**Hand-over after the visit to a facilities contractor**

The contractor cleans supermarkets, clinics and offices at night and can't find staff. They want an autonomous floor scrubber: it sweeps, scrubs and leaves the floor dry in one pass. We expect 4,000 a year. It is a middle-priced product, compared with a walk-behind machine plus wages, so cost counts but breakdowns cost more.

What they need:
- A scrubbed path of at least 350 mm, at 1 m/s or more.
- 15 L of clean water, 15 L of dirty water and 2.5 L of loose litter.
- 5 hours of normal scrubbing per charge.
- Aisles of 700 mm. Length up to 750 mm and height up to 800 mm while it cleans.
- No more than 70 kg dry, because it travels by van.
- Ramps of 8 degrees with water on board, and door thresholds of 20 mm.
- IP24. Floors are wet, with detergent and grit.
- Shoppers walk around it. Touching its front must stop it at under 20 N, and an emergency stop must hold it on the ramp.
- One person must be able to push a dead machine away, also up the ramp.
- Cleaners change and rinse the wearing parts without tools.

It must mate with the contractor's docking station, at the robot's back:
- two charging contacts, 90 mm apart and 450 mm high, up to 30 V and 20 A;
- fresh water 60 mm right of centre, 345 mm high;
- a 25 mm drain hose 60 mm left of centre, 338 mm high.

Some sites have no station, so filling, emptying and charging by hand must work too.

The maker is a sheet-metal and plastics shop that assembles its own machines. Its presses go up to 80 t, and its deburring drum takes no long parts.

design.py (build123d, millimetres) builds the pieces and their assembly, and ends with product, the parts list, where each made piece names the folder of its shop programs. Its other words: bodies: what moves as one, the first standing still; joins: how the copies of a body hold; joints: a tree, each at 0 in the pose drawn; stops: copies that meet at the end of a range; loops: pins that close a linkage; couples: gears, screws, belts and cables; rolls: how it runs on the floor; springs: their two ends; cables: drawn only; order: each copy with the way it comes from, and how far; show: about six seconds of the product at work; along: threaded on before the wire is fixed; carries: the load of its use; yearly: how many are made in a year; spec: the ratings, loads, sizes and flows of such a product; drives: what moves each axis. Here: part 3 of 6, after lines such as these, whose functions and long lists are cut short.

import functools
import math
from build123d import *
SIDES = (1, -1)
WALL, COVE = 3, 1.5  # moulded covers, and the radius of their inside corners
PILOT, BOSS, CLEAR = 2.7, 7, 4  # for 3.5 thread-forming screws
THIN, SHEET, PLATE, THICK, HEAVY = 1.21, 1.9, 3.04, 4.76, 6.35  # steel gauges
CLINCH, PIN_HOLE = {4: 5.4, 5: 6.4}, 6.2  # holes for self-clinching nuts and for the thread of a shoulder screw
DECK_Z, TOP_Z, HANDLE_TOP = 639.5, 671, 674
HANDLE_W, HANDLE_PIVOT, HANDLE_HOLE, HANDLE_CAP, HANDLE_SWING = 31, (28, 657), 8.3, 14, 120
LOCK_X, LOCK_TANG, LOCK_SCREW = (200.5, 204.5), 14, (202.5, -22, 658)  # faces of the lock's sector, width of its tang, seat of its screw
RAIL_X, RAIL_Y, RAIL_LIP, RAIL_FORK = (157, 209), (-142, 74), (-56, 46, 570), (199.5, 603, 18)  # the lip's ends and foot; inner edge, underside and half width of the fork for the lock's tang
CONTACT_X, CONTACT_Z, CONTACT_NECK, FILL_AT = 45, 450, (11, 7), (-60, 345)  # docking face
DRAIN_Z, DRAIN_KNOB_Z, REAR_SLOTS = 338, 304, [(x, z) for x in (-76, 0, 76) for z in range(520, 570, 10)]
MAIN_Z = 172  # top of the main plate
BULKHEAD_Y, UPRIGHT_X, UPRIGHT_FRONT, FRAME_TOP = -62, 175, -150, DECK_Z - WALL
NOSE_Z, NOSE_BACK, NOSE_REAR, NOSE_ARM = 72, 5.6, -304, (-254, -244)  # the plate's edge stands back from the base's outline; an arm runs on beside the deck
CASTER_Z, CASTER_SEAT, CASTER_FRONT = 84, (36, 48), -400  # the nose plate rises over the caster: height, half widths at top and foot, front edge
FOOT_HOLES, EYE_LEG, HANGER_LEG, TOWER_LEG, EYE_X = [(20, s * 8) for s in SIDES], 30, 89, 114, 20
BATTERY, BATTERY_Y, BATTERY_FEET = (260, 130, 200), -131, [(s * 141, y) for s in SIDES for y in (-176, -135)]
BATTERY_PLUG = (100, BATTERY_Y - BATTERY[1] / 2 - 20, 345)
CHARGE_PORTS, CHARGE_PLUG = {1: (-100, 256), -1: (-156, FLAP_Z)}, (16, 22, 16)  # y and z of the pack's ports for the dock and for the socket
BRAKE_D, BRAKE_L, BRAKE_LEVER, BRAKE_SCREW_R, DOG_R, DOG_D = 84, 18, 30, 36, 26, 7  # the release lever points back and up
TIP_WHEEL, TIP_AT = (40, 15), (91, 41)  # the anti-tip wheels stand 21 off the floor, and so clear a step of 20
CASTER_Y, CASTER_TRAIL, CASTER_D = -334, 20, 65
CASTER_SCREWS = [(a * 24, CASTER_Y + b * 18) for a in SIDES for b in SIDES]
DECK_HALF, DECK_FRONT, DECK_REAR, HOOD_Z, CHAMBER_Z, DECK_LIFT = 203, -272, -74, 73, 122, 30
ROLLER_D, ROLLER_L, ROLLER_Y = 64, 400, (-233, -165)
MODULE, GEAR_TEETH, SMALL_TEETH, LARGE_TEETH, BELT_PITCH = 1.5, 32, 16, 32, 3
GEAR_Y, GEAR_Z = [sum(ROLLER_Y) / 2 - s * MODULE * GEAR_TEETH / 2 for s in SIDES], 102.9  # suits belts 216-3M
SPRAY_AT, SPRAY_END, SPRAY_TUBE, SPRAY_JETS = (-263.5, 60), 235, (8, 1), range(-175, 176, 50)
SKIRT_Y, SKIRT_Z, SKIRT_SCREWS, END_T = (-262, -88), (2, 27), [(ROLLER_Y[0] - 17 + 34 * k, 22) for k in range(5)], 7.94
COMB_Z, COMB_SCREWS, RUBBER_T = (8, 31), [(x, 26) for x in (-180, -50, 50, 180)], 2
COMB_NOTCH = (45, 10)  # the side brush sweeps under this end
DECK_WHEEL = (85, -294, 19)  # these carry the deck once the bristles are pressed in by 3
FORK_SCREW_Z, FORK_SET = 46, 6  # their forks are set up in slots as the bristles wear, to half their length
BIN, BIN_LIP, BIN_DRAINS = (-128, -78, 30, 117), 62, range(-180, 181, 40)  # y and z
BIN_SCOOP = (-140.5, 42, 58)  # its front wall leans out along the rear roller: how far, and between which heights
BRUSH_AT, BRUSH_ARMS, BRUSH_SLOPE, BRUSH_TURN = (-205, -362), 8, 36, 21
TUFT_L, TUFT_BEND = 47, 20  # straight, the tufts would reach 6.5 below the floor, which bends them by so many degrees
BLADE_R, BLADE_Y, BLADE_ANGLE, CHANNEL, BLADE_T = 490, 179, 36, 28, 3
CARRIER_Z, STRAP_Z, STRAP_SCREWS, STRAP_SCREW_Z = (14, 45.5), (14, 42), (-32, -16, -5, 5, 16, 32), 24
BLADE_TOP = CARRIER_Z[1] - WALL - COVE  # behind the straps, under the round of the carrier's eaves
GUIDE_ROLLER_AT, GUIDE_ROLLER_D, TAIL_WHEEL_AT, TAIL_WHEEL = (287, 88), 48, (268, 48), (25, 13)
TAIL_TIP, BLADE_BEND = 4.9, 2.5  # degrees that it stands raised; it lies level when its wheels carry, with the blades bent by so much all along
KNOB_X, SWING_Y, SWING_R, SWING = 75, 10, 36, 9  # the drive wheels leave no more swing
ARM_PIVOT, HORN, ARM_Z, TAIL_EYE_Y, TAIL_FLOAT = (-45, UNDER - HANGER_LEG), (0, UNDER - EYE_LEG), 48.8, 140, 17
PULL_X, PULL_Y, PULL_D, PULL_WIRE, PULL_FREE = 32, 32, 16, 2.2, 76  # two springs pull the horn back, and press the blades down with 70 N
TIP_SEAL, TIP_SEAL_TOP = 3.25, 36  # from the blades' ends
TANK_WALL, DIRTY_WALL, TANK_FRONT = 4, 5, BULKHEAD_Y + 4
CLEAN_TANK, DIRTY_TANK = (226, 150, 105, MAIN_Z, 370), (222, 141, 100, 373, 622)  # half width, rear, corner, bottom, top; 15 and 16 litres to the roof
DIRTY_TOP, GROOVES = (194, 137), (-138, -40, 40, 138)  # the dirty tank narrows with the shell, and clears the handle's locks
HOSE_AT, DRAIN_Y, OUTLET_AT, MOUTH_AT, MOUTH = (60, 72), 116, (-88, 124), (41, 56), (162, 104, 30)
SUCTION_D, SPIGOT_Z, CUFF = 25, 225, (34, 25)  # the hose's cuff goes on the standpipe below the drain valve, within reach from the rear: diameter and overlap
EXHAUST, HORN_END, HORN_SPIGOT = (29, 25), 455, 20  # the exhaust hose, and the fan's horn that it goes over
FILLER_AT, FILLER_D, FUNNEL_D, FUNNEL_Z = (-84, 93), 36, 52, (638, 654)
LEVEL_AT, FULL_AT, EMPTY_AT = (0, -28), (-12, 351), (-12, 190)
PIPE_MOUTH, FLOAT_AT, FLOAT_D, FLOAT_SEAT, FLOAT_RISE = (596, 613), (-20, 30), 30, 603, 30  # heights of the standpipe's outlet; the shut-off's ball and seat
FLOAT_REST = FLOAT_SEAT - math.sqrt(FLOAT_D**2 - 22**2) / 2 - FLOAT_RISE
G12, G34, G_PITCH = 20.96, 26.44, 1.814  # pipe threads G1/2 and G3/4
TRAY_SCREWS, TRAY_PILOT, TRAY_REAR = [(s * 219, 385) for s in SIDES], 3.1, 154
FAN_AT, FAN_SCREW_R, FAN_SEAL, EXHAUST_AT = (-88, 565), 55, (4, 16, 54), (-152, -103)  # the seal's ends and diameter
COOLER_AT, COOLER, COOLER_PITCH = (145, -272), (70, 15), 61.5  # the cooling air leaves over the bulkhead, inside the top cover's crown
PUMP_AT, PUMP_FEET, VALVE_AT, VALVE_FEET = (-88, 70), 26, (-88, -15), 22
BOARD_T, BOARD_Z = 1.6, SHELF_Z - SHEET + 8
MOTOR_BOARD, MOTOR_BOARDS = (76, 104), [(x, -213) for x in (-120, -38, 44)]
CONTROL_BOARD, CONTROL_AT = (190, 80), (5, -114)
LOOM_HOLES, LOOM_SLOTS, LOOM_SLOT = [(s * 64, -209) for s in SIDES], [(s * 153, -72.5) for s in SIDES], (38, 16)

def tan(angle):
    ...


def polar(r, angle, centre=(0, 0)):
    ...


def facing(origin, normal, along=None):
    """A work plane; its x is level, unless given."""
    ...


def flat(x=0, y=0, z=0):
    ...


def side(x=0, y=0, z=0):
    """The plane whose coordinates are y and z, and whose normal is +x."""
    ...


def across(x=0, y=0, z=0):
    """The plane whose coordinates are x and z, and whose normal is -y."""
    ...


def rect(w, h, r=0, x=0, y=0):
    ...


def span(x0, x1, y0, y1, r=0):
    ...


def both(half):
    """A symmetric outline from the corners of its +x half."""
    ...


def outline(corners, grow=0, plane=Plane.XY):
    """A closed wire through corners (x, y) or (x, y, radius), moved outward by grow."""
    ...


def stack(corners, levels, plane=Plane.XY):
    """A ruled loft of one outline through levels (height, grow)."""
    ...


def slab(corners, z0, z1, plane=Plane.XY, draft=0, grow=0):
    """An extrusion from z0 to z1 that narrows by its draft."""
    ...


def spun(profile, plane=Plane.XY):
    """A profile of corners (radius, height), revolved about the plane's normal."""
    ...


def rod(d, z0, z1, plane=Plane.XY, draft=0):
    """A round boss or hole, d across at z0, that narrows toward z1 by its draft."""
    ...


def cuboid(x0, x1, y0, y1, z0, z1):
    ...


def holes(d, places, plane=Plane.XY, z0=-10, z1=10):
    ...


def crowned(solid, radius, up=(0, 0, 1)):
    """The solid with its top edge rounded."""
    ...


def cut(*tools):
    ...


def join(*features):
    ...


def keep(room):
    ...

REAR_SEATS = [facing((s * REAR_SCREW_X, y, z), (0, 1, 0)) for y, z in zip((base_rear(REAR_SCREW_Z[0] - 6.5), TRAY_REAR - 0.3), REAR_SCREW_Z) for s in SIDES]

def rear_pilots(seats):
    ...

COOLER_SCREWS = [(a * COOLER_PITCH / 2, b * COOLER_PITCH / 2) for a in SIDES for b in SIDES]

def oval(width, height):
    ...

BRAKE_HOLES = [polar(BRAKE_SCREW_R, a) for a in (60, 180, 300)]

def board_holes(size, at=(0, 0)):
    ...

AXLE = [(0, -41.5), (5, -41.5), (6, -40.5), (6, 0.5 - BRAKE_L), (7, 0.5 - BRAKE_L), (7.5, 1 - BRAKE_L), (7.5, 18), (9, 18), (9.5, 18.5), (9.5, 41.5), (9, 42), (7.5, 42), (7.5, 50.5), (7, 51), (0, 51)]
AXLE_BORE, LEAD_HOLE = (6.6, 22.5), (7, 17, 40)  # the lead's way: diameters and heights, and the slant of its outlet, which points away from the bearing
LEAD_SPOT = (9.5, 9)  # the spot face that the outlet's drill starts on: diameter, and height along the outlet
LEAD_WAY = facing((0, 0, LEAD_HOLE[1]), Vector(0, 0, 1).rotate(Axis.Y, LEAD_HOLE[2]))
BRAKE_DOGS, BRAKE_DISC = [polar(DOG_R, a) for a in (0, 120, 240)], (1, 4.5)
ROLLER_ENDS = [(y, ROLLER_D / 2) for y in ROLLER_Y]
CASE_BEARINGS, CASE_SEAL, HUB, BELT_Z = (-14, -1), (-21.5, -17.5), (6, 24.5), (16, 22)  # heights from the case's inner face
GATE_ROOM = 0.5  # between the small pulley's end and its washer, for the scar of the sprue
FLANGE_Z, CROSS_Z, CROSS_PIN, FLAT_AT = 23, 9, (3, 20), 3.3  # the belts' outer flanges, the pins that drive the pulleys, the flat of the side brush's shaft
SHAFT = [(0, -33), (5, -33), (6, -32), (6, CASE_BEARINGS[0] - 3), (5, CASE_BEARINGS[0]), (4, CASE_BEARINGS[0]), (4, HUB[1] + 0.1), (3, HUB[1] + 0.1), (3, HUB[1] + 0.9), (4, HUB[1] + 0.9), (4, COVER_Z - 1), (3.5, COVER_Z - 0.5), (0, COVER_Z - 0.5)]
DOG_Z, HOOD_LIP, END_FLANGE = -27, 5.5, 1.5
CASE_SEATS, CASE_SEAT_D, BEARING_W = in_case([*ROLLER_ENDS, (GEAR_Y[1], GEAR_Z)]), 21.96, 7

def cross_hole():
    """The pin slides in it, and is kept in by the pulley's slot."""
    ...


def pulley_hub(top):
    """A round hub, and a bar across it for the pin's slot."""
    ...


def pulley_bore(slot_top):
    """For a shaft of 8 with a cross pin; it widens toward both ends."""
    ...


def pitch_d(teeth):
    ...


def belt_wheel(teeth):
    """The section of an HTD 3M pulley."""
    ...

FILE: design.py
def gear_section(backlash=0.2):
    pitch, step = MODULE * GEAR_TEETH / 2, 360 / GEAR_TEETH
    base, radii = pitch * math.cos(math.radians(20)), (pitch - 0.9 * MODULE, pitch + 0.05 * MODULE, pitch + MODULE)
    involute = lambda r: math.degrees(math.tan(math.acos(base / r)) - math.acos(base / r))
    half = [step / 4 - math.degrees(backlash / 4 / pitch) + involute(pitch) - involute(r) for r in radii]
    root, edges = pitch - 1.25 * MODULE, []
    for k in range(GEAR_TEETH):
        up, down = ([polar(r, k * step + s * h) for r, h in zip(radii, half)] for s in (-1, 1))
        edges += [Edge.make_three_point_arc(*up), Edge.make_line(up[2], down[2]), Edge.make_three_point_arc(*down[::-1]), Edge.make_three_point_arc(down[0], polar(root, (k + 0.5) * step), polar(radii[0], (k + 1) * step - half[0]))]
    return Face(Wire(edges))


def make_gear_pulley():
    """A reversing gear and the small pulley in one; the gear is the belt's inner flange, and a washer its outer one."""
    face = BELT_Z[0] - 1
    with BuildPart() as wheel:
        extrude(Plane.XY.offset(face - 8) * gear_section(), amount=8)
        extrude(Plane.XY.offset(face) * belt_wheel(SMALL_TEETH), amount=FLANGE_Z - GATE_ROOM - face)
        cut(rod(39, face - 8, face - 3, draft=2))
        join(pulley_hub(face - 2))
        cut(pulley_bore(face - 3))
    return wheel.part


def make_roller_pulley():
    """Its flange lies outside the belt."""
    face = BELT_Z[0] - 1
    with BuildPart() as wheel:
        extrude(Plane.XY.offset(face) * belt_wheel(LARGE_TEETH), amount=FLANGE_Z - face)
        join(rod(round(pitch_d(LARGE_TEETH) + 2.8, 1), FLANGE_Z, HUB[1], draft=3))
        cut(rod(22.6, face, HUB[1] - 2.4, draft=1.5))
        join(pulley_hub(FLANGE_Z))
        cut(pulley_bore(HUB[1] - 2.4))
    return wheel.part


def make_belt():
    """Round the large pulley at the origin and the small one along x."""
    reach = math.hypot(GEAR_Y[0] - ROLLER_Y[0], GEAR_Z - ROLLER_D / 2)
    large, small = (pitch_d(teeth) / 2 - 0.38 for teeth in (LARGE_TEETH, SMALL_TEETH))
    angle = math.degrees(math.acos((large - small) / reach))

    def loop(t):
        a, b = ([polar(r + t, s * angle, (x, 0)) for s in SIDES] for r, x in ((large, 0), (small, reach)))
        return Wire([Edge.make_three_point_arc(a[0], (-large - t, 0), a[1]), Edge.make_line(a[1], b[1]), Edge.make_three_point_arc(b[1], (reach + small + t, 0), b[0]), Edge.make_line(b[0], a[0])])

    with BuildPart() as belt:
        extrude(Face(loop(1.3), [loop(0)]), amount=BELT_Z[1] - BELT_Z[0], dir=(0, 0, 1))
    return belt.part


def make_roller():
    """Twelve rows of tufts on a core, with a socket for the driving pin and a stub for 608; it has 2.5 of end float."""
    start = -(2 * DECK_HALF - ROLLER_L) / 2
    end = start - ROLLER_L
    with BuildPart() as roller:
        with BuildSketch(Plane.XY.offset(end)):
            with PolarLocations(25, 12):
                Rectangle(16, 6)
            Circle(20)
            Circle(ROLLER_D / 2, mode=Mode.INTERSECT)
        extrude(amount=ROLLER_L)
        join(spun([(0, end), (5.5, end), (5.5, end - 0.5), (3.99, end - 0.5), (3.99, end - 7), (3.5, end - 7.5), (0, end - 7.5)]))
        cut(rod(32, 0, CASE_SEAL[0] - 2.5), rod(12.1, 0, SHAFT[0][1] - 1.5), cuboid(-10.5, 10.5, -1.55, 1.55, DOG_Z - 4, 0))
    return roller.part


def make_litter_bin():
    """Its lip lies below the rear roller's crown. The litter is thrown against its rear wall and heaps there: 0.6 litres to the lip and 1.1 heaped, all that fits between roller and wheels."""
    (y0, y1, z0, z1), (lip, low, high) = BIN, BIN_SCOOP
    plan = span(-DECK_HALF + 1.5, DECK_HALF + END_T + 1, y0 + 1, y1 - 0.5, 4)
    scoop = span(-DECK_HALF + 1.5, DECK_HALF + END_T + 1, lip + 0.5, y1 - 0.5, 4)
    form = lambda grow, *heights: Solid.make_loft([outline(corners, grow + (z - z0) * tan(0.7), flat(z=z)) for corners, z in zip((plan, plan, scoop, scoop), heights)], ruled=True)
    with BuildPart() as tray:
        join(form(0, z0, low, high, z1))
        cut(form(-2, z0 + 2, low + 0.7, high + 0.7, z1 + 1), slab([(-192, z1 + 2), (-188, BIN_LIP, 8), (188, BIN_LIP, 8), (192, z1 + 2)], -lip + 3, -lip - 4.5, across()))
        cut(*(rod(3, z0 - 1, z0 + 3, flat(x, (y0 + y1) / 2), -2) for x in BIN_DRAINS))
        join(slab(span(DECK_HALF + END_T, DECK_HALF + END_T + 18, y0 + 8, y1 - 8, 5), z1, z1 - 2.5, draft=2) - slab(plan, z1 - 3, z1 + 1, grow=0), slab(span(DECK_HALF + END_T + 15.5, DECK_HALF + END_T + 17.5, y0 + 13, y1 - 13), z1 - 1, z1 - 14, draft=1))
    return tray.part


def make_spray_bar():
    d, wall = SPRAY_TUBE
    with BuildPart() as bar:
        join(rod(d, -SPRAY_END, DECK_HALF + END_T, side()))
        cut(rod(d - 2 * wall, -300, 300, side()), *(rod(1, 0, -d, flat(x)) for x in SPRAY_JETS))
    return bar.part


def make_skirt():
    with BuildPart() as skirt:
        join(slab(span(*SKIRT_Y, SKIRT_Z[0], SKIRT_Z[1] + 0.5, 1), 0, RUBBER_T))
        cut(*holes(4.2, SKIRT_SCREWS))
    return skirt.part


def make_skirt_strip():
    with BuildPart() as strip:
        join(slab(span(*SKIRT_Y, 15, SKIRT_Z[1], 2), 0, THIN))
        cut(*holes(4.4, SKIRT_SCREWS), *holes(24, ROLLER_ENDS))
    return strip.part


def make_comb():
    """The toothed strip that lets litter in and keeps water back."""
    with BuildPart() as comb:
        with BuildSketch():
            with Locations((0, sum(COMB_Z) / 2 + 0.25)):
                Rectangle(2 * DECK_HALF, COMB_Z[1] - COMB_Z[0] + 0.5)
            with Locations((0, COMB_Z[0])), GridLocations(10, 0, 39, 1):
                Rectangle(4, 10, mode=Mode.SUBTRACT)
            with Locations((-DECK_HALF, COMB_Z[0])):
                Rectangle(*COMB_NOTCH, align=Align.MIN, mode=Mode.SUBTRACT)
            with Locations(*COMB_SCREWS):
                Circle(2.1, mode=Mode.SUBTRACT)
        extrude(amount=RUBBER_T)
    return comb.part


def make_comb_strip():
    with BuildPart() as strip:
        join(slab(span(-190, 190, 21, COMB_Z[1], 2), 0, THIN))
        cut(*holes(4.4, COMB_SCREWS))
    return strip.part


# ---------------------------------------------------------------- Side brush

BRUSH = facing((*BRUSH_AT, 0), (0, 0, 1), (*polar(1, BRUSH_TURN), 0))
ARM_R, ARM_TIP_Z, HUB_Z, TUFT_D, TUFT_END, TUFT_SEAT = 56, 23.8, (25, 38), 4, 6.8, 12


def tuft_place(k, frame=Plane.XY):
    """At the bottom of the hole in arm k, pointing out and down."""
    out = Vector(*polar(1, 360 * k / BRUSH_ARMS), -tan(BRUSH_SLOPE)).normalized()
    start = Vector(*polar(ARM_R, 360 * k / BRUSH_ARMS), ARM_TIP_Z) - out * TUFT_SEAT
    return facing(frame.from_local_coords(start), frame.from_local_coords(out) - frame.origin)


def brush_hub_blank():
    z0, z1 = HUB_Z
    mouth, half = tuft_place(0).offset(TUFT_SEAT), 3.3
    under = z1 - 2 * half
    (r1, _, top), (r0, _, bottom) = (mouth.from_local_coords((0, s * half)) for s in SIDES)
    star = [tuple(Vector(*corner).rotate(Axis.Z, 360 * k / BRUSH_ARMS))[:2] for k in range(BRUSH_ARMS) for corner in ((19, -3.7), (ARM_R + 5, -3.7), (ARM_R + 5, 3.7), (19, 3.7))]
    with BuildPart() as hub:
        join(spun([(0, z0), (7, z0), (7.2, under), (r0 - (under - bottom) / tan(BRUSH_SLOPE), under, 6), (r0, bottom), (r1, top), (r1 - (z1 - top) / tan(BRUSH_SLOPE), z1, 8), (0, z1)]))
        keep(stack(star, [(z1 + 1, 0.2), (10, -0.5)]))
        cut(rod(8.02, z0 + 3, z1, draft=-0.6).cut(cuboid(FLAT_AT, 5, -5, 5, 0, 50)), rod(4.3, z0 - 1, z1))
    return hub.part


def make_brush_hub():
    with BuildPart() as hub:
        join(brush_hub_blank())
        cut(*(rod(TUFT_D, 0, TUFT_SEAT + 1, tuft_place(k)) for k in range(BRUSH_ARMS)))
    return hub.part


def make_tuft():
    """Straight when bought; drawn as the floor bends it."""
    hinge_line = Axis((0, TUFT_L / math.radians(TUFT_BEND), TUFT_SEAT), (-1, 0, 0))
    rings = [Wire.make_circle((TUFT_D + (TUFT_END - TUFT_D) * k / 4) / 2, flat(z=TUFT_SEAT)).rotate(hinge_line, TUFT_BEND * k / 4) for k in range(5)]
    with BuildPart() as tuft:
        join(rod(TUFT_D, 0, TUFT_SEAT), Solid.make_loft(rings))
    return tuft.part


# ---------------------------------------------------------------- Squeegee

ARC = Plane((0, BLADE_Y - BLADE_R, 0), (0, 1, 0), (0, 0, 1))  # its x points at the middle of the blades
KNOBS = [(s * KNOB_X, ARC.origin.Y + math.sqrt(BLADE_R**2 - KNOB_X**2)) for s in SIDES]
SWING_PINS = [(0, SWING_Y), (0, SWING_Y + SWING_R)]
STRAP_T, BOLT_HOLE, SPACER_L, INSERT_HOLE = 0.91, 4.5, 20, 7


def curved(profile, angle=BLADE_ANGLE):
    """A profile (distance behind the blades' middle, z) swept along their arc; its rounds are tangent curves."""
    start = facing(ARC.origin, (*polar(1, -angle), 0), (*polar(1, 90 - angle), 0))
    section = outline([(BLADE_R + c[0], *c[1:]) for c in profile], 0, start)
    section = Wire([edge if edge.geom_type == GeomType.LINE else Edge.make_spline([edge @ 0, edge @ 0.5, edge @ 1], [edge % 0, edge % 1]) for edge in section.edges()])
    return Solid.revolve(Face(section), 2 * angle, Axis(ARC.origin, (0, 0, 1)))


def strap_places(s, out=0):
    """The screws of the rear (1) or front (-1) blade."""
    r = BLADE_R + s * (CHANNEL / 2 + out)
    return [facing(ARC.from_local_coords((*polar(r, a), STRAP_SCREW_Z)), (*polar(s, 90 + a), 0)) for a in STRAP_SCREWS]

def carrier_blank():
    (z0, z1), half, inside = CARRIER_Z, CHANNEL / 2, SPACER_L / 2 - 0.1
    roof, eave = z1 - WALL, half + BLADE_T + STRAP_T + 0.6
    sector = [(0, 0), polar(700, -BLADE_ANGLE), polar(700, BLADE_ANGLE)]
    with BuildPart() as carrier:
        join(curved([(0.3 - half, z0), (half - 0.3, z0), (half + 0.1, roof, COVE), (eave, roof), (eave - 0.5, z1), (0.5 - eave, z1), (-eave, roof), (-half - 0.1, roof, COVE)], BLADE_ANGLE + 1))
        keep(stack(sector, [(z0 - 1, -0.5), (roof, 0), (z1 + 1, -0.2)], ARC))
        # the suction channel, and at each end a pocket for the seal between the blades' tips
        channel = curved([(-inside - 0.3, z0 - 1), (inside + 0.3, z0 - 1), (inside, roof, COVE), (-inside, roof, COVE)])
        inset = lambda low, high, over=1: stack(sector, [(z0 - 1 - over, -low), (roof + over, -high)], ARC)
        duct = channel & inset(TIP_SEAL + 5.2, TIP_SEAL + 5.7)
        ends = [edge for k in (0, -1) for edge in duct.faces().sort_by(Axis.X)[k].edges() if edge.center().Z > z0]
        cut(duct.fillet(1.2, ends), (channel & inset(TIP_SEAL + 0.05, TIP_SEAL + 0.45)) - inset(TIP_SEAL + BLADE_T - 0.05, TIP_SEAL + BLADE_T - 0.45, 2))
        for s in SIDES:
            roller, wheel = (flat(s * x, y) for x, y in (GUIDE_ROLLER_AT, TAIL_WHEEL_AT))
            (x, y), (x1, y1) = TAIL_WHEEL_AT, GUIDE_ROLLER_AT
            join(slab([(s * (x - 16), y - 14, 13), (s * (x + 14), y - 14, 13), (s * (x1 + 14), y1 + 6, 10), (s * (x - 16), y1 + 6)], roof, z1, draft=3))
            join(rod(10, z1, z1 + 18, roller, 0.5), rod(14, z1 - 1, z1 + 1, roller, 3))
            cut(rod(3.3, z1 + 18, z1 - 1, roller, 0.6), rod(6.3, roof - 1, z1 + 1, wheel))
        join(*(rod(13, roof + 1, z1 - 11, flat(*at), 1) for at in KNOBS), rod(26, z1 - 1, z1 + 9, flat(0, BLADE_Y), 0.5))
        cut(*(rod(INSERT_HOLE - 0.6, z1, z1 - 12, flat(*at), 0.6) for at in KNOBS), rod(19, roof - 1, z1 + 10, flat(0, BLADE_Y), -3))
    return carrier.part


def make_squeegee_carrier():
    with BuildPart() as carrier:
        join(carrier_blank())
        cut(*(rod(BOLT_HOLE, 1, -CHANNEL - 1, place) for place in strap_places(1)), *holes(INSERT_HOLE, KNOBS, flat(z=CARRIER_Z[1]), -12, 1))
    return carrier.part


def band(s, inner, t, z0, z1):
    with BuildPart() as strip:
        join(curved(span(*sorted((s * (CHANNEL / 2 + inner), s * (CHANNEL / 2 + inner + t))), z0, z1)))
        cut(*(rod(BOLT_HOLE, -1, 6, place) for place in strap_places(s)))
    return strip.part


NOTCHES, NOTCH = range(-30, 31, 5), (5, 6)


def make_rear_blade():
    return band(1, 0, BLADE_T, 0, BLADE_TOP)


def make_front_blade():
    with BuildPart() as blade:
        join(band(-1, 0, BLADE_T, 0, BLADE_TOP))
        cut(*(slab(rect(NOTCH[0], 2 * NOTCH[1]), BLADE_R - 30, BLADE_R, facing(ARC.origin, (*polar(1, 90 + a), 0))) for a in NOTCHES))
    return blade.part


def make_tip_seal():
    """Closes the channel between the blades' tips, so that the air comes in by the notches only; its tongue is squeezed in the carrier."""
    half, tongue, z = CHANNEL / 2 + 0.15, SPACER_L / 2 - 0.2, CARRIER_Z[0]
    with BuildPart() as seal:
        join(slab(both([(half, 0), (half, z), (tongue, z), (tongue, TIP_SEAL_TOP, 3)]), 0, BLADE_T))
    return seal.part


def tip_seal_place(s):
    out = Vector(*polar(1, 90 - s * BLADE_ANGLE))
    inward = Vector(0, 0, s).cross(out)
    return facing(ARC.origin + out * BLADE_R + inward * TIP_SEAL, inward)


def make_rear_strap():
    return band(1, BLADE_T, STRAP_T, *STRAP_Z)


def make_front_strap():
    return band(-1, BLADE_T, STRAP_T, *STRAP_Z)


def make_guide_roller():
    r = GUIDE_ROLLER_D / 2
    with BuildPart() as roller:
        join(spun([(5.28, 0), (8, 0), (8.2, 11), (r - 3.2, 11), (r - 3, 0), (r, 0), (r - 0.3, 16, 2), (r - 3.3, 16), (r - 3.6, 14), (8.3, 14), (8, 16), (5.12, 16)]))
        cut(*(rod(6, 17, 10, flat(*polar(15.5, a)), 2) for a in range(0, 360, 60)))
    return roller.part


def make_squeegee_yoke():
    """Its slots are open to the rear, so that a squeegee that snags pulls out from under the knobs."""
    y = KNOBS[0][1]
    with BuildPart() as yoke:
        join(slab(both([(18, SWING_Y - 16, 12), (22, 62, 30), (KNOB_X + 16, y - 16, 16), (KNOB_X + 14, y + 14, 10), (KNOB_X - 18, y + 14, 10), (0, 98, 20)]), 0, PLATE))
        cut(*holes(PIN_HOLE, SWING_PINS), *(slab(span(x - 3.3, x + 3.3, y - 3.3, y + 30, 3.3), -1, PLATE + 1) for x, _ in KNOBS))
    return yoke.part


ARM_END, ARM_TABS, ARM_TAB = SWING_Y + SWING_R + 16, (-12, 26), 14
CHEEK_PIVOT, CHEEK_HORN = ((y, z + BLADE_BEND) for y, z in (ARM_PIVOT, HORN))  # above the blades' edge


def make_squeegee_arm():
    """Its tabs locate the cheeks for welding; the slot round the second pin limits the swing."""
    with BuildPart() as arm:
        join(slab(span(-EYE_X, EYE_X, ARM_PIVOT[0] + 18, ARM_END), ARM_Z, ARM_Z + PLATE))
        join(*(slab(span(-EYE_X - PLATE, EYE_X + PLATE, y - ARM_TAB / 2, y + ARM_TAB / 2), ARM_Z, ARM_Z + PLATE) for y in ARM_TABS))
        cut(rod(10, ARM_Z - 1, ARM_Z + 5, flat(*SWING_PINS[0])))
        with BuildSketch(Plane.XY.offset(ARM_Z)):
            SlotArc(Edge.make_three_point_arc(*(polar(SWING_R, 90 + a, SWING_PINS[0]) for a in (0.15 - SWING, 0, SWING - 0.15))), 10.2)
        extrude(amount=PLATE, mode=Mode.SUBTRACT)
    return arm.part


def make_arm_cheek():
    """The crank that the actuator pushes; drawn back, its pin leaves the squeegee to the springs, and floats in the slot by 13 degrees, so that the anti-tip wheels land first."""
    (y0, z0), (y1, z1), web = CHEEK_PIVOT, CHEEK_HORN, ARM_Z + 20
    with BuildPart() as cheek:
        join(slab([(y0 - 12, ARM_Z, 4), (ARM_END, ARM_Z), (ARM_END, web, 4), (PULL_Y + 14, web, 10), (PULL_Y + 9, z1 + 11, 9), (y1 - 9, z1 + 11, 9), (y0 - 12, z0 + 8, 10)], 0, PLATE))
        cut(*holes(8.3, [CHEEK_PIVOT]), *holes(PIN_HOLE, [(PULL_Y, z1)]), slab(span(y1 - 4.2, y1 + TAIL_FLOAT + 4.2, z1 - 4.2, z1 + 4.2, 4.2), -1, PLATE + 1))
        cut(*(slab(span(y - ARM_TAB / 2 - 0.15, y + ARM_TAB / 2 + 0.15, ARM_Z - 1, ARM_Z + PLATE), -1, PLATE + 1) for y in ARM_TABS))
    return cheek.part


PIN_GRIP, ARM_GRIP = 2 * (EYE_X + PLATE), 2 * (EYE_X + PLATE + 0.4 + THICK)
CLIP_GROOVE, HOOK_GROOVE = (6, PIN_GRIP / 2 + 0.2, 0.8), (6, PULL_X - 1.2, 2.4)  # diameter, start and width
SPRING_PIN_L = 2 * (PULL_X + 6)


def make_spring_pin():
    """The rear pin of the squeegee's actuator, with grooves for two clips (DIN 6799 6) and for the springs' hooks."""
    half = SPRING_PIN_L / 2
    with BuildPart() as pin:
        join(spun([(0, -half), (3.5, -half), (4, 0.5 - half), (4, half - 0.5), (3.5, half), (0, half)]))
        cut(*(tube(10, d, s * start, s * (start + width)) for s in SIDES for d, start, width in (CLIP_GROOVE, HOOK_GROOVE)))
    return pin.part


TAIL = Plane(Pos(0, *ARM_PIVOT) * Rot(TAIL_TIP, 0, 0) * Pos(0, -CHEEK_PIVOT[0], -CHEEK_PIVOT[1]))  # the squeegee's frame, raised off the floor
PULL_FROM = TAIL.from_local_coords((0, PULL_Y, CHEEK_HORN[1]))
PULL_WAY = Vector(0, TAIL_EYE_Y, HORN[1]) - PULL_FROM
PULL_L = round(PULL_WAY.length - 8, 1)  # from pin to pin; the hooks round them are left off


def make_squeegee_spring():
    with BuildPart() as spring:
        join(tube(PULL_D, PULL_D - 2 * PULL_WIRE, 0, PULL_L))
    return spring.part


# ---------------------------------------------------------------- Tanks


def rounded_tank(solid, grow):
    return solid.fillet(10 + grow, [e for e in solid.edges() if e.bounding_box().size.Z < 0.01])


def pipe_notch(at, back, half):
    x, y = at
    return [(x + half, back, 11), (x + half, y - half - 2, half - 2), (x - half, y - half - 2, half - 2), (x - half, back, 11)]


def clean_body(grow=0):
    """It has a notch for the suction hose and the drain valve."""
    half, back, corner, z0, z1 = CLEAN_TANK
    plan = [(-half, TANK_FRONT, 14), (half, TANK_FRONT, 14), (half, back, corner), *pipe_notch(HOSE_AT, back, 22), (-half, back, corner)]
    return rounded_tank(slab(plan, z0 - grow, z1 + grow, grow=grow), grow)


def dirty_body(grow=0):
    """It has a notch for the filler neck; grooves stiffen its flat walls against the suction."""
    *foot, corner, z0, z1 = DIRTY_TANK

    def plan(z):
        half, back = (a + (b - a) * (z - z0) / (z1 - z0) for a, b in zip(foot, DIRTY_TOP))
        grooves = [c for x in GROOVES for c in ((x - 17, TANK_FRONT, 12), (x, TANK_FRONT + 13, 12), (x + 17, TANK_FRONT, 12))]
        behind = [(17, back, 12), (0, back - 13, 12), (-17, back, 12)]
        return outline([(-half, TANK_FRONT, 30), *grooves, (half, TANK_FRONT, 30), (half, back, corner), *behind, *pipe_notch(FILLER_AT, back, 24), (-half, back, min(corner - 14, half + FILLER_AT[0] - 36))], grow, flat(z=z))

    return rounded_tank(Solid.make_loft([plan(z0 - grow), plan(z1 + grow)], ruled=True), grow)


CLEAN_PORTS = {
    "outlet": (25, facing((*OUTLET_AT, CLEAN_TANK[3]), (0, 0, -1))), "dock": (24, facing((FILL_AT[0], CLEAN_TANK[1], FILL_AT[1]), (0, 1, 0))), "filler": (40, flat(*FILLER_AT, CLEAN_TANK[4])),
    "full": (16, side(CLEAN_TANK[0], *FULL_AT)), "empty": (16, side(CLEAN_TANK[0], *EMPTY_AT)),
}
DIRTY_PORTS = {
    "standpipe": (32, facing((*HOSE_AT, DIRTY_TANK[3]), (0, 0, -1))), "drain": (32, facing((HOSE_AT[0], DRAIN_Y, DIRTY_TANK[3]), (0, 0, -1))),
    "fan": (38, across(FAN_AT[0], TANK_FRONT, FAN_AT[1])), "level": (16, flat(*LEVEL_AT, DIRTY_TANK[4])),
}


def port(name):
    return (CLEAN_PORTS | DIRTY_PORTS)[name][1]


def make_clean_tank():
    with BuildPart() as tank:
        join(clean_body())
        cut(clean_body(-TANK_WALL))
        cut(*(rod(d, 1, -TANK_WALL - 1, plane) for d, plane in CLEAN_PORTS.values()))
    return tank.part


def make_dirty_tank():
    """Its mouth lets a hand and a hose in; basket and float cage lie right under it."""
    with BuildPart() as tank:
        join(dirty_body())
        cut(dirty_body(-DIRTY_WALL))
        cut(*(rod(d, 1, -DIRTY_WALL - 1, plane) for d, plane in DIRTY_PORTS.values()), slab(rect(*MOUTH), 1, -DIRTY_WALL - 1, flat(*MOUTH_AT, DIRTY_TANK[4])))
    return tank.part


FILLER_FOOT = CLEAN_TANK[4] - 9


def make_filler_neck():
    """Leads from under the lid down into the clean tank; it stands on its step."""
    (z0, z1), step, r, wall = FUNNEL_Z, CLEAN_TANK[4] + 2, FILLER_D / 2, 1.8
    neck, mouth = r + 1 + (z0 - step) * tan(0.5), FUNNEL_D / 2
    outside = [(r - 0.8, FILLER_FOOT), (r - 0.05, FILLER_FOOT + 2), (r + 0.05, step), (r + 1, step), (neck, z0), (mouth - 0.2, z0 + 6), (mouth, z1)]
    inside = [(mouth - wall, z1), (mouth - wall - 0.2, z0 + 7), (neck - wall, z0 + 1), (r + 1 - wall, step + 3), (r - wall, step + 1), (r - wall - 0.2, FILLER_FOOT)]
    with BuildPart() as filler:
        join(spun(outside + inside))
    return filler.part


def make_filler_cap():
    """A rubbery plug; its hole vents the tank."""
    r = FUNNEL_D / 2 - 1.8
    with BuildPart() as cap:
        join(spun([(0, -6), (r - 0.5, -6, 1), (r + 0.4, 0), (r + 2.6, 0), (r + 2.4, 2), (r - 2, 2), (r - 2.4, -4, 1), (0, -4)]), slab(rect(32, 2.6, 1.2), -5, 9, draft=1))
        cut(rod(3, -7, -3, flat(0, 10), -2))
    return cap.part


MOUTH_SEAL = 2  # thickness of the profile round the mouth's edge


def make_tank_cap():
    """Plugs into the mouth's seal; its ribs bear the suction, and it is pulled by the middle one."""
    mouth, (length, width, _), plug = rect(*MOUTH), MOUTH, 0.4 - MOUTH_SEAL
    with BuildPart() as cap:
        join(slab(mouth, 0, WALL, draft=2, grow=5), stack(mouth, [(0, plug), (-5, plug - 0.1), (-7, plug - 0.8)]))
        cut(slab(mouth, -7, 0, draft=1, grow=plug - 2.6))
        join(slab(rect(length - 16, 2.4, 1.1), 1, 18, draft=1), *(slab(rect(2.2, width - 12, 1, x), 1, 12, draft=1) for x in (-48, -16, 16, 48)))
    return cap.part


def tank_tray_blank():
    z0, half = CLEAN_TANK[4], 228
    plan = both([(half, BULKHEAD_Y + 0.18, 4), (half, TRAY_REAR - 0.5, 108)])
    with BuildPart() as tray:
        join(slab(plan, z0, z0 + 30, draft=-0.5, grow=-0.1))
        cut(slab(plan, z0 + WALL, z0 + 31, draft=-0.5, grow=-WALL))
        # one slot passes standpipe and drain, and a hole the filler neck; the lugs take the screws of bulkhead and rear cover
        cut(slab(span(HOSE_AT[0] - 21, HOSE_AT[0] + 21, HOSE_AT[1] - 21, DRAIN_Y + 21, 21), z0 - 1, z0 + 4, draft=-1), rod(48, z0 - 1, z0 + 4, flat(*FILLER_AT), -1))
        join(*(slab(rect(12, 3.2, 0, x + math.copysign(1, x), BULKHEAD_Y + 8.5), z + 5, z0 + 1, draft=-0.7) for x, z in TRAY_SCREWS))
        for plane in REAR_SEATS[2:]:
            x, y, z = plane.origin
            join(slab(span(x - 7, x + 7, y - 10.6, y - 6.8), z + 5, z0 + 1, draft=-1))
    return tray.part


def make_tank_tray():
    with BuildPart() as tray:
        join(tank_tray_blank())
        cut(*holes(TRAY_PILOT, TRAY_SCREWS, across(0, BULKHEAD_Y), -13, 1), *rear_pilots(REAR_SEATS[2:]))
    return tray.part


def bare_board(size):
    with BuildPart() as board:
        join(slab(rect(*size, 3), 0, BOARD_T))
        cut(*holes(3.2, board_holes(size)))
    return board.part


def make_motor_board():
    return bare_board(MOTOR_BOARD)


def make_control_board():
    return bare_board(CONTROL_BOARD)


# ---------------------------------------------------------------- Bought parts, to catalogue sizes


def built(*features, less=()):
    with BuildPart() as part:
        join(*features)
        if less:
            cut(*less)
    return part.part


def hexagon(flats, z0, z1, plane=Plane.XY):
    return slab([polar(flats / math.sqrt(3), a) for a in range(0, 360, 60)], z0, z1, plane)


def shank(d, length, z=0):
    return [(0, z - length), (0.39 * d, z - length), (d / 2, z - length + 0.12 * d), (d / 2, z)]


@functools.cache
def button_screw(d, length):
    return built(spun([*shank(d, length), (0.95 * d, 0), (0.95 * d, 0.1 * d), (0.78 * d, 0.38 * d, 0.4 * d), (0.39 * d, 0.55 * d), (0, 0.55 * d)]), less=[hexagon(0.6 * d, 0.2 * d, d)])


@functools.cache
def sunk_screw(d, length):
    return built(spun([*shank(d, length)[:3], (d / 2, -0.62 * d), (1.12 * d, 0), (0, 0)]), less=[hexagon(0.6 * d, -0.35 * d, 1)])


def cross(d, z):
    return [cuboid(-a * d, a * d, -b * d, b * d, z, 2 * d) for a, b in ((0.45, 0.1), (0.1, 0.45))]


@functools.cache
def pan_screw(d, length):
    return built(spun([*shank(d, length), (0.93 * d, 0), (0.93 * d, 0.8 * d, 0.4 * d), (0, 0.8 * d)]), less=cross(d, 0.4 * d))


@functools.cache
def tapping_screw(d, length):
    return built(spun([(0, -length), (0.1 * d, -length), (d / 2, 0.8 * d - length), (d / 2, 0), (0.945 * d, 0), (0.945 * d, 0.83 * d, 0.35 * d), (0, 0.83 * d)]), less=cross(d, 0.4 * d))


@functools.cache
def shoulder_screw(length, d=8):
    """ISO 7379: shoulder 8 with thread M6, or 10 with M8; the origin is where the shoulder seats."""
    thread, head, height = {8: (11, 6.5, 4.5), 10: (13, 8, 7)}[d]
    return built(spun([*shank(d - 2, thread), (d / 2 - 0.01, 0), (d / 2 - 0.01, length), (head, length), (head, length + height, 0.6), (0, length + height)]), less=[hexagon(d / 2, length + 1.5, length + 8)])


def tube(outer, inner, z0, z1, plane=Plane.XY):
    return spun(span(inner / 2, outer / 2, z0, z1), plane)


@functools.cache
def ring(outer, inner, length):
    return built(tube(outer, inner, 0, length))


@functools.cache
def nut(d, flats, height):
    return built(hexagon(flats, 0, height), less=[rod(d, -1, 20)])


@functools.cache
def lock_nut(d, flats, height, overall):
    return built(hexagon(flats, 0, height), spun([(0, height), (0.47 * flats, height), (0.4 * flats, overall), (0, overall)]), less=[rod(d, -1, 20)])


def make_lead_potting():
    """Fills the lead's way through the axle from end to end, so that it neither leaks nor chafes."""
    tip, (d, knee, _) = AXLE[0][1], LEAD_HOLE
    outlet = rod(d - 0.04, 0.1, 22, LEAD_WAY).fuse(rod(LEAD_SPOT[0] - 0.04, LEAD_SPOT[1] + 0.02, 25, LEAD_WAY)) & spun(AXLE)
    return built(rod(AXLE_BORE[0] - 0.04, tip, AXLE_BORE[1]), outlet, less=[rod(MOTOR_LEAD, tip - 1, knee + 1), rod(MOTOR_LEAD + 0.1, -1, 23, LEAD_WAY)])


def ball_row(play=0):
    """The balls of a 608, drawn as one ring"""
    return Solid.make_torus(7.5, 2 + play, flat(z=BEARING_W / 2))


def make_inner_ring():
    return built(tube(12.5, 8, 0, BEARING_W), ball_row())


def make_outer_ring():
    return built(tube(22, 13, 0, BEARING_W), less=[ball_row(0.05)])


def clinch_nut(d, across_body):
    return built(tube(across_body, d, 0, 2), tube(CLINCH[d], d, -0.9, 0))


@functools.cache
def e_clip():
    return built(tube(12, 6, 0, 0.7), less=[cuboid(0, 7, -2.6, 2.6, -1, 1), cuboid(5.4, 7, -7, 7, -1, 1)])


@functools.cache
def dowel(d, length):
    return built(rod(d, 0, length))


def clevis_pin(grip):
    """ISO 2341, 8 across, with a groove for DIN 6799 6."""
    return built(spun([(0, 3), (6, 3, 0.6), (6, 0), (4, 0), (4, -grip - 0.2), (3, -grip - 0.2), (3, -grip - 1), (4, -grip - 1), (4, -grip - 2.5), (3.4, -grip - 3.2), (0, -grip - 3.2)]))


def flanged_bush(bore, outer, flange, flange_t, length):
    return built(spun([(bore / 2, -length), (outer / 2 - 0.3, -length), (outer / 2, 0.3 - length), (outer / 2, 0), (flange / 2, 0), (flange / 2, flange_t), (bore / 2, flange_t)]))


def hand_screw(d, length, head, height):
    return built(spun([*shank(d, length), (d, 0), (d, height / 2), (head / 2, height / 2), (head / 2, height, 1.5), (0, height)]), less=holes(head / 4, [polar(head / 2 + head / 14, a) for a in range(0, 360, 60)], z0=0, z1=40))


def knurled_nut():
    """M4, for fingers; its collar seats on the strip."""
    return built(tube(8, 4, 0, 1.5), tube(12, 4, 1.5, 4))


def actuator_body(closed):
    """The spacers beside its eye are drawn as one with it"""
    end = closed - 26
    return built(rod(18, -19.7, 19.7, side()), spun([(0, 4), (8, 4), (17, 16), (17, end - 6, 2), (12, end - 6), (12, end), (0, end)]), less=[rod(8.1, -30, 30, side()), rod(18.1, 58, closed)])


def actuator_rod(closed):
    return built(rod(16, -19.7, 19.7, side()), rod(18, -12, 60 - closed), rod(12, -4, -12), less=[rod(8.1, -30, 30, side())])


def make_brake():
    """Springs clamp the disc until the coil, or the lever, draws the armature back; the lever then opens the switch beside it."""
    (z0, z1), r = BRAKE_DISC, BRAKE_D / 2
    body = spun([(10.5, -BRAKE_L), (r, -BRAKE_L), (r, z1 + 2, 0.5), (33, z1 + 2), (33, z1 + 0.15), (39, z1 + 0.15), (39, z0 - 0.15), (10.5, z0 - 0.15)])
    lever = rod(6, r - 2, r + 36, side(z=-9)), rod(12, r + 30, r + 48, side(z=-9)), cuboid(r - 4, r + 16, 2.5, 13, -13, -5)
    return built(body, *lever, less=holes(4, BRAKE_HOLES, z0=-BRAKE_L, z1=8 - BRAKE_L))


def make_brake_disc():
    return built(tube(77, 39, *BRAKE_DISC), less=holes(DOG_D + 0.1, BRAKE_DOGS))


def make_lock_sector():
    """The fixed part of a handle lock; its long tang stands in the top rail's slot and fork."""
    return built(rod(24, *LOCK_X), cuboid(-LOCK_TANG / 2, LOCK_TANG / 2, RAIL_FORK[1] - 3 - HANDLE_PIVOT[1], 0, *LOCK_X), less=[rod(8.05, 0, 300)])


def make_handle_lock():
    """Lies in the handle's channel; its pawl drops into the sector when the handle is up, and the key on its open side lifts it."""
    (x0, x1), top = LOCK_X, HANDLE_TOP - WALL - HANDLE_PIVOT[1] - 0.1
    x, y, z = Vector(LOCK_SCREW) - Vector(0, *HANDLE_PIVOT)
    middle, half = (x0 + x1) / 2, (x1 - x0) / 2 + 2.6
    case = slab([(y + 6, -11, 2), (10, -11, 10), (10, 10, 9), (-12, 10), (-12, top), (y + 6, top, 2)], middle - half, middle + half)
    return built(case, cuboid(y - 5, y + 7, z - 2.5, z, middle - half, middle + half), cuboid(y + 10, y + 28, -15, -10, x0, x1), less=[rod(8.05, 0, 300), rod(26, x0 - 0.1, x1 + 0.1), cuboid(-13, 13, -13, 13, x0 - 0.1, x1 + 0.1), rod(CLEAR, -5, 5, facing((y, z, middle), (0, 1, 0)))])


def make_tip_wheel():
    d, width = TIP_WHEEL
    return built(spun([(5.05, 0), (d / 2, 0, 3), (d / 2, width, 3), (5.05, width)]))


def make_brush_motor():
    screws = [rod(4, 0, -8, flat(*polar(19, a))) for a in (45, 135, 225, 315)]
    return built(spun([(0, -108), (27, -108), (28.5, -106), (28.5, 0), (12.5, 0), (12.5, 2), (0, 2)]), less=[*screws, rod(10.1, 3, -20)])


def make_motor_shaft():
    return built(spun([(0, -19.9), (5, -19.9), (5, HUB[0]), (4, HUB[0]), *SHAFT[6:]]), less=[cross_hole()])


def make_side_motor():
    return built(spun([(0, -2), (6, -2), (6, 0), (18, 0), (18, 24), (15.5, 24), (15.5, 56, 1.5), (0, 56)]), less=[*(rod(3, 0, 6, flat(*polar(14, a))) for a in (45, 135, 225, 315)), rod(8.1, -3, 14)])


def make_side_shaft():
    return built(rod(8, HUB_Z[0] + 3, NOSE_Z + PLATE + 13.9), less=[cuboid(FLAT_AT, 5, -5, 5, 0, HUB_Z[1] + 4), rod(4, HUB_Z[0], HUB_Z[0] + 13)])


def make_caster_plate():
    return built(slab(rect(60, 48, 6), CASTER_Z - 3, CASTER_Z), rod(32, CASTER_Z - 11, CASTER_Z - 3), rod(12, CASTER_Z - 16, CASTER_Z - 11), less=holes(5.5, [(x, y - CASTER_Y) for x, y in CASTER_SCREWS], flat(z=CASTER_Z), -4, 1))


def make_caster_fork():
    r, z = CASTER_D / 2, CASTER_Z - 11.1
    cheek = [(-17, z - 1), (17, z - 1), (CASTER_TRAIL + 8, r - 9, 7), (CASTER_TRAIL - 9, r - 9, 7)]
    return built(slab(rect(56, 36, 5), z - 6, z), *(slab(cheek, s * 25, s * 28, side()) for s in SIDES), less=[rod(12.1, z - 5, z + 1), rod(8.1, -30, 30, side(0, CASTER_TRAIL, r))])


def make_caster_wheels():
    r = CASTER_D / 2
    return built(rod(8, -28, 28), *(spun([(0, s * 0.5), (r, s * 0.5, 10), (r, s * 24.5, 10), (0, s * 24.5)]) for s in SIDES))


def small_wheel(d, width):
    half = width / 2
    return built(rod(5, -half - 2.2, half + 2.2), spun([(0, -half), (d / 2, -half, 4), (d / 2, half, 4), (0, half)]))


def make_deck_fork():
    _, y, z = DECK_WHEEL
    slots = [slab(oval(4.4, 4.4 + FORK_SET), -5, 5, across(s * 17, DECK_FRONT, FORK_SCREW_Z - FORK_SET / 2)) for s in SIDES]
    cheek = [(DECK_FRONT - 1, 51), (DECK_FRONT - 1, 37), (y + 3, z - 7, 5), (y - 9, z + 1, 5)]
    return built(cuboid(-22, 22, DECK_FRONT - 2, DECK_FRONT, 34, 51), *(slab(cheek, s * 9, s * 11, side()) for s in SIDES), less=[rod(5.1, -20, 20, side(0, y, z)), *slots])


TAIL_STEM = (CARRIER_Z[1] - 9, CARRIER_Z[1] + 11)


def make_tail_fork():
    """Two nuts on its stem set the blades' bend. Its swivel is drawn as one with the fork"""
    (d, width), (z0, z1) = TAIL_WHEEL, TAIL_STEM
    axle, crown, half = BLADE_BEND + d / 2, BLADE_BEND + d + 5, width / 2 + 2.2
    cheek = [(-9, crown), (9, crown), (6.5, axle - 6, 5), (-6.5, axle - 6, 5)]
    stem = spun([(0, crown), (10, crown), (10, z0, 2), (3, z0), (3, z1), (0, z1)])
    return built(stem, slab(rect(2 * half, 18), crown - 3, crown), *(slab(cheek, s * (half - 2), s * half, side()) for s in SIDES), less=[rod(5.1, -20, 20, side(z=axle))])


def make_battery():
    w, d, h = BATTERY
    ears = [slab(rect(30, 16, 4, x - math.copysign(7, x), y - BATTERY_Y), 0, 4) for x, y in BATTERY_FEET]
    ports = [slab(rect(*CHARGE_PLUG[:2], 3), -1, CHARGE_PLUG[2], outward(s, w / 2, y - BATTERY_Y, z - MAIN_Z)) for s, (y, z) in CHARGE_PORTS.items()]
    return built(crowned(slab(rect(w, d, 8), 0, h), 4), *ears, *ports, slab(rect(44, 18, 3), 0, 21, across(BATTERY_PLUG[0], 1 - d / 2, BATTERY_PLUG[2] - MAIN_Z)), less=holes(5.5, [(x, y - BATTERY_Y) for x, y in BATTERY_FEET], z0=-1, z1=5))


def spigot(d, z0, z1):
    """The profile of a hose's seat, with a bead near its end."""
    return [(0, z0), (d / 2, z0), (d / 2, z1 - 5), (d / 2 + 0.6, z1 - 4), (d / 2 - 0.5, z1), (0, z1)]


def hose_clip(d):
    """A worm drive clip, drawn up on a hose d across; the screw's head points along y."""
    return built(tube(d + 1, d - 0.6, -4.5, 4.5), rod(8, -6, 15, facing((d / 2 + 0.6, 0, 0), (0, 1, 0))), less=[rod(d - 0.6, -5, 5)])


def make_fan():
    """Heights run forward from the bulkhead; its inlet has a seat for a bellows, and its horn holds the silencer."""
    mounts = [polar(FAN_SCREW_R, a) for a in (90, 210, 330)]
    horn = facing((EXHAUST_AT[0] - FAN_AT[0], 0, BULKHEAD_Y - SHEET - EXHAUST_AT[1]), (0, -1, 0))
    (z0, z1, d), bore, end = FAN_SEAL, EXHAUST[1], FAN_AT[1] - HORN_END
    shell = spun([(22, z1), (d / 2, z1), (d / 2, z0), (d / 2 + 3, z0), (d / 2 + 3, 8), (65, 8, 4), (65, 58, 4), (43, 58), (43, 125, 5), (0, 125), (0, 30), (22, 30)])
    return built(shell, *holes(13, mounts, z0=0, z1=9), rod(36, -5, end - HORN_SPIGOT, horn), spun(spigot(bore, end - HORN_SPIGOT, end), horn), less=[*holes(4, mounts, z0=0, z1=8), rod(bore - 3, 20, end + 1, horn)])


def make_fan_seal():
    """Its fold lets the riser's spigot stand 4 off centre, and move with the tank's wall."""
    z0, z1, d = FAN_SEAL
    rim, lip = d / 2 + 0.2, 15.6
    return built(spun([(rim, z0), (rim, z1), (rim - 2.2, z1), (rim - 2.2, z0 + 1.2), (22.2, z0 + 1.2), (21.2, z1 - 2), (19, z1 - 2), (18, z0 + 2), (lip + 1.6, z0 + 4), (lip + 1.6, z1), (lip, z1), (lip, z0 + 3.6), (18.8, z0), (20, z1 - 3.2), (20.2, z1 - 3.2), (21.2, z0)]))


def make_pump():
    foot = slab(rect(2 * PUMP_FEET + 14, 20, 3), 0, 4), cuboid(-12, 12, -10, 10, 0, 10)
    return built(*foot, rod(38, -20, 40, across(z=25)), cuboid(-20, 20, 19, 45, 5, 45), rod(8, -57, -40, across(z=25)), rod(8, 40, 57, flat(0, 32)), less=holes(5.5, [(s * PUMP_FEET, 0) for s in SIDES]))


def make_valve():
    return built(slab(rect(2 * VALVE_FEET + 12, 14, 3), 0, 4), cuboid(-16, 16, -13, 13, 0, 34), rod(24, 34, 58), rod(8, -22, 22, across(z=25)), less=holes(5.5, [(s * VALVE_FEET, 0) for s in SIDES]))


def make_cooling_fan():
    size, height = COOLER
    struts = [cuboid(-a, a, -b, b, 0, 3) for a, b in ((size / 2 - 1, 1.5), (1.5, size / 2 - 1))]
    return built(slab(rect(size, size, 4), 0, height) - rod(size - 3, -1, height + 1), *struts, rod(28, 0, height - 1), less=holes(4, COOLER_SCREWS, z0=-1, z1=height + 1))


def fitting(d, flange, flange_t, inside, outside, bore, tail=None):
    """A tank's port: z runs out of the tank."""
    tail = tail or d
    return built(spun([(bore / 2, -inside), (d / 2 - 0.6, -inside), (d / 2, 1 - inside), (d / 2, 0), (flange / 2, 0), (flange / 2, flange_t), (tail / 2, flange_t), (tail / 2, outside), (bore / 2, outside)]))


def port_seal(d, wall, flange=2):
    """A grommet for a fitting d across in a hole 4 wider: a flange outside, a barb inside, and a waist that is squeezed by a quarter."""
    r = d / 2
    return built(spun([(r - 0.3, -wall - 2.5), (r + 1.8, -wall - 2.5), (r + 3, -wall - 0.3), (r + 2.3, -wall - 0.3), (r + 2.3, 0), (r + 4.5, 0), (r + 4.5, flange), (r - 0.3, flange)]))


def oval_grommet():
    return built(slab(oval(*LOOM_SLOT), -5, 0, grow=0.25), slab(oval(*LOOM_SLOT), 0, 1.5, grow=2), less=[slab(oval(*LOOM_SLOT), -6, 2, grow=-1)])


def grommet(hole, length):
    return flanged_bush(hole - 2, hole + 0.5, hole + 4, 1.5, length)


CAGE_D, CAGE_SOCKET, BASKET, PIPE_TOP = FLOAT_D + 4, 8, (96, 62, 100), PIPE_MOUTH[1] + 2.5

def make_riser():
    """The shut-off's seat and duct: air goes up through the seat, along the head and down to the spigot; z runs out of the tank."""
    inside, seat = -DIRTY_WALL - 22, FLOAT_SEAT - FAN_AT[1]
    pipe, ball = (facing(at, (0, 1, 0)) for at in ((0, 0, inside), (FLOAT_AT[0] - FAN_AT[0], 0, TANK_FRONT - FLOAT_AT[1])))
    reach = ball.origin - pipe.origin
    outlet = spun([(0, inside), (18, inside), (18, -DIRTY_WALL - 5), (23, -DIRTY_WALL - 5), (23, -DIRTY_WALL - 2), (18, -DIRTY_WALL - 2), (18, 6), (16, 6), (16, 24), (14.3, 28), (0, 28)])
    head = lambda wall: slab(span(-19, reach.length + 19, -19, 19, 19), seat + wall, seat + 13 - wall, facing(pipe.origin, (0, 1, 0), reach), grow=-wall)
    solid = outlet, rod(36, -18, seat + 1, pipe), head(0), rod(CAGE_D + 3.6, seat - CAGE_SOCKET, seat + 1, ball)
    return built(*solid, less=[rod(27, 29, inside), rod(30, -15, seat + 3, pipe), head(1.5), rod(22, seat - 1, seat + 3, ball), rod(CAGE_D, seat - CAGE_SOCKET, seat, ball)])


def make_float_cage():
    """Pulls out of the riser's socket by hand, with its ball. Its mesh is drawn as slots"""
    floor = FLOAT_REST - FLOAT_D / 2
    mesh = [slab(span(-2.5, 2.5, floor + 4, FLOAT_SEAT - CAGE_SOCKET - 1), 0, CAGE_D, facing((0, 0, 0), (*polar(1, a), 0))) for a in range(0, 360, 30)]
    return built(spun([(0, floor - 2), (CAGE_D / 2, floor - 2), (CAGE_D / 2, FLOAT_SEAT - 0.6), (CAGE_D / 2 - 0.6, FLOAT_SEAT), (0, FLOAT_SEAT)]), less=[rod(FLOAT_D + 0.6, floor, FLOAT_SEAT), *mesh])


def make_basket():
    """Hangs by its bridge on the standpipe, round the outlet, and keeps hair and grit from the drain. Its mesh is drawn as slots"""
    length, width, depth = BASKET
    plan = rect(length, width, 16)
    mesh = [*(cuboid(x - 2, x + 2, -width, width, 8 - depth, -8) for x in range(-28, 29, 8)), *(cuboid(-length, length, y - 2, y + 2, 8 - depth, -8) for y in range(-12, 13, 8))]
    cup = slab(plan, -depth, 0).cut(slab(plan, 0.8 - depth, 1, grow=-0.8), rod(32.4, -depth - 1, 0), *mesh)
    return built(cup, cuboid(-8, 8, -width / 2, width / 2, 0, 1))


def make_mouth_seal():
    mouth, t = rect(*MOUTH), MOUTH_SEAL
    return built(slab(mouth, 0, t, grow=6), slab(mouth, -DIRTY_WALL, 0, grow=0.3), less=[slab(mouth, -DIRTY_WALL - 1, t + 1, grow=-t)])


def make_standpipe():
    """Its closed top turns the water aside, away from the shut-off; z runs out of the tank."""
    low, high = (DIRTY_TANK[3] - z for z in PIPE_MOUTH)
    top, end = DIRTY_TANK[3] - PIPE_TOP, DIRTY_TANK[3] - SPIGOT_Z
    pipe = spun([(0, top), (15.5, top), (16, high - 1), (16, 0), (20, 0), (20, 3), *spigot(28, 3, end)[1:-1], (12, end), (12, high), (0, high)])
    return built(pipe, less=[cuboid(2, 20, -20, 20, high, low)])


def make_hose_cuff():
    """The suction hose is screwed into its lower end."""
    d, lap = CUFF
    return built(spun([(14, lap), (d / 2, lap), (d / 2, -6), (SUCTION_D / 2 + 2.5, -lap), (SUCTION_D / 2, -lap), (SUCTION_D / 2, -3), (11, -3), (11, 0), (14, 0)]))


def tank_boss(d, thread, length):
    """Spin-welded into a hole d across, with a pipe thread through it; z runs out of the tank."""
    return built(spun([(thread / 2, -length), (d / 2 - 0.6, -length), (d / 2, 1 - length), (d / 2, 0), (d / 2 + 3.5, 0), (d / 2 + 3.5, 3), (thread / 2, 3)]))


def make_drain_valve():
    """A hose of 25 goes on its nozzle, and its knob opens it by hand."""
    nozzle, knob = (facing((0, 0, z - CLEAN_TANK[4]), (0, 1, 0)) for z in (DRAIN_Z, DRAIN_KNOB_Z))
    barb = spun([(0, 17), (12.5, 17), (12.5, 62), (13.2, 62), (12, 70), (0, 70)], nozzle)
    return built(slab(rect(40, 40, 4), -8, -78), rod(36, 0, -8), rod(G34, 0, 8), barb, rod(8, 17, 50, knob), rod(20, 48, 56, knob), slab(rect(4, 18, 1), 55, 66, knob), less=[rod(20, -44, 20), rod(19.5, 0, 71, nozzle)])


def make_elbow():
    mouth = facing((0, 0, 21), (*polar(1, -60), 0))
    return built(spun([(0, 0), (16.5, 0), (16.5, 37, 10), (0, 37)]), rod(29, 0, 36, mouth), less=[rod(24.6, -1, 10), rod(22, 0, 31), rod(23, 0, 37, mouth), rod(SUCTION_D, 18, 37, mouth)])


def make_spray_elbow():
    return built(rod(11, -8, 14), rod(9, 0, 18, facing((0, 0, 8), (0, 1, 0))), less=[rod(8, -9, 0), rod(5, 0, 11), rod(5, 0, 19, facing((0, 0, 8), (0, 1, 0)))])
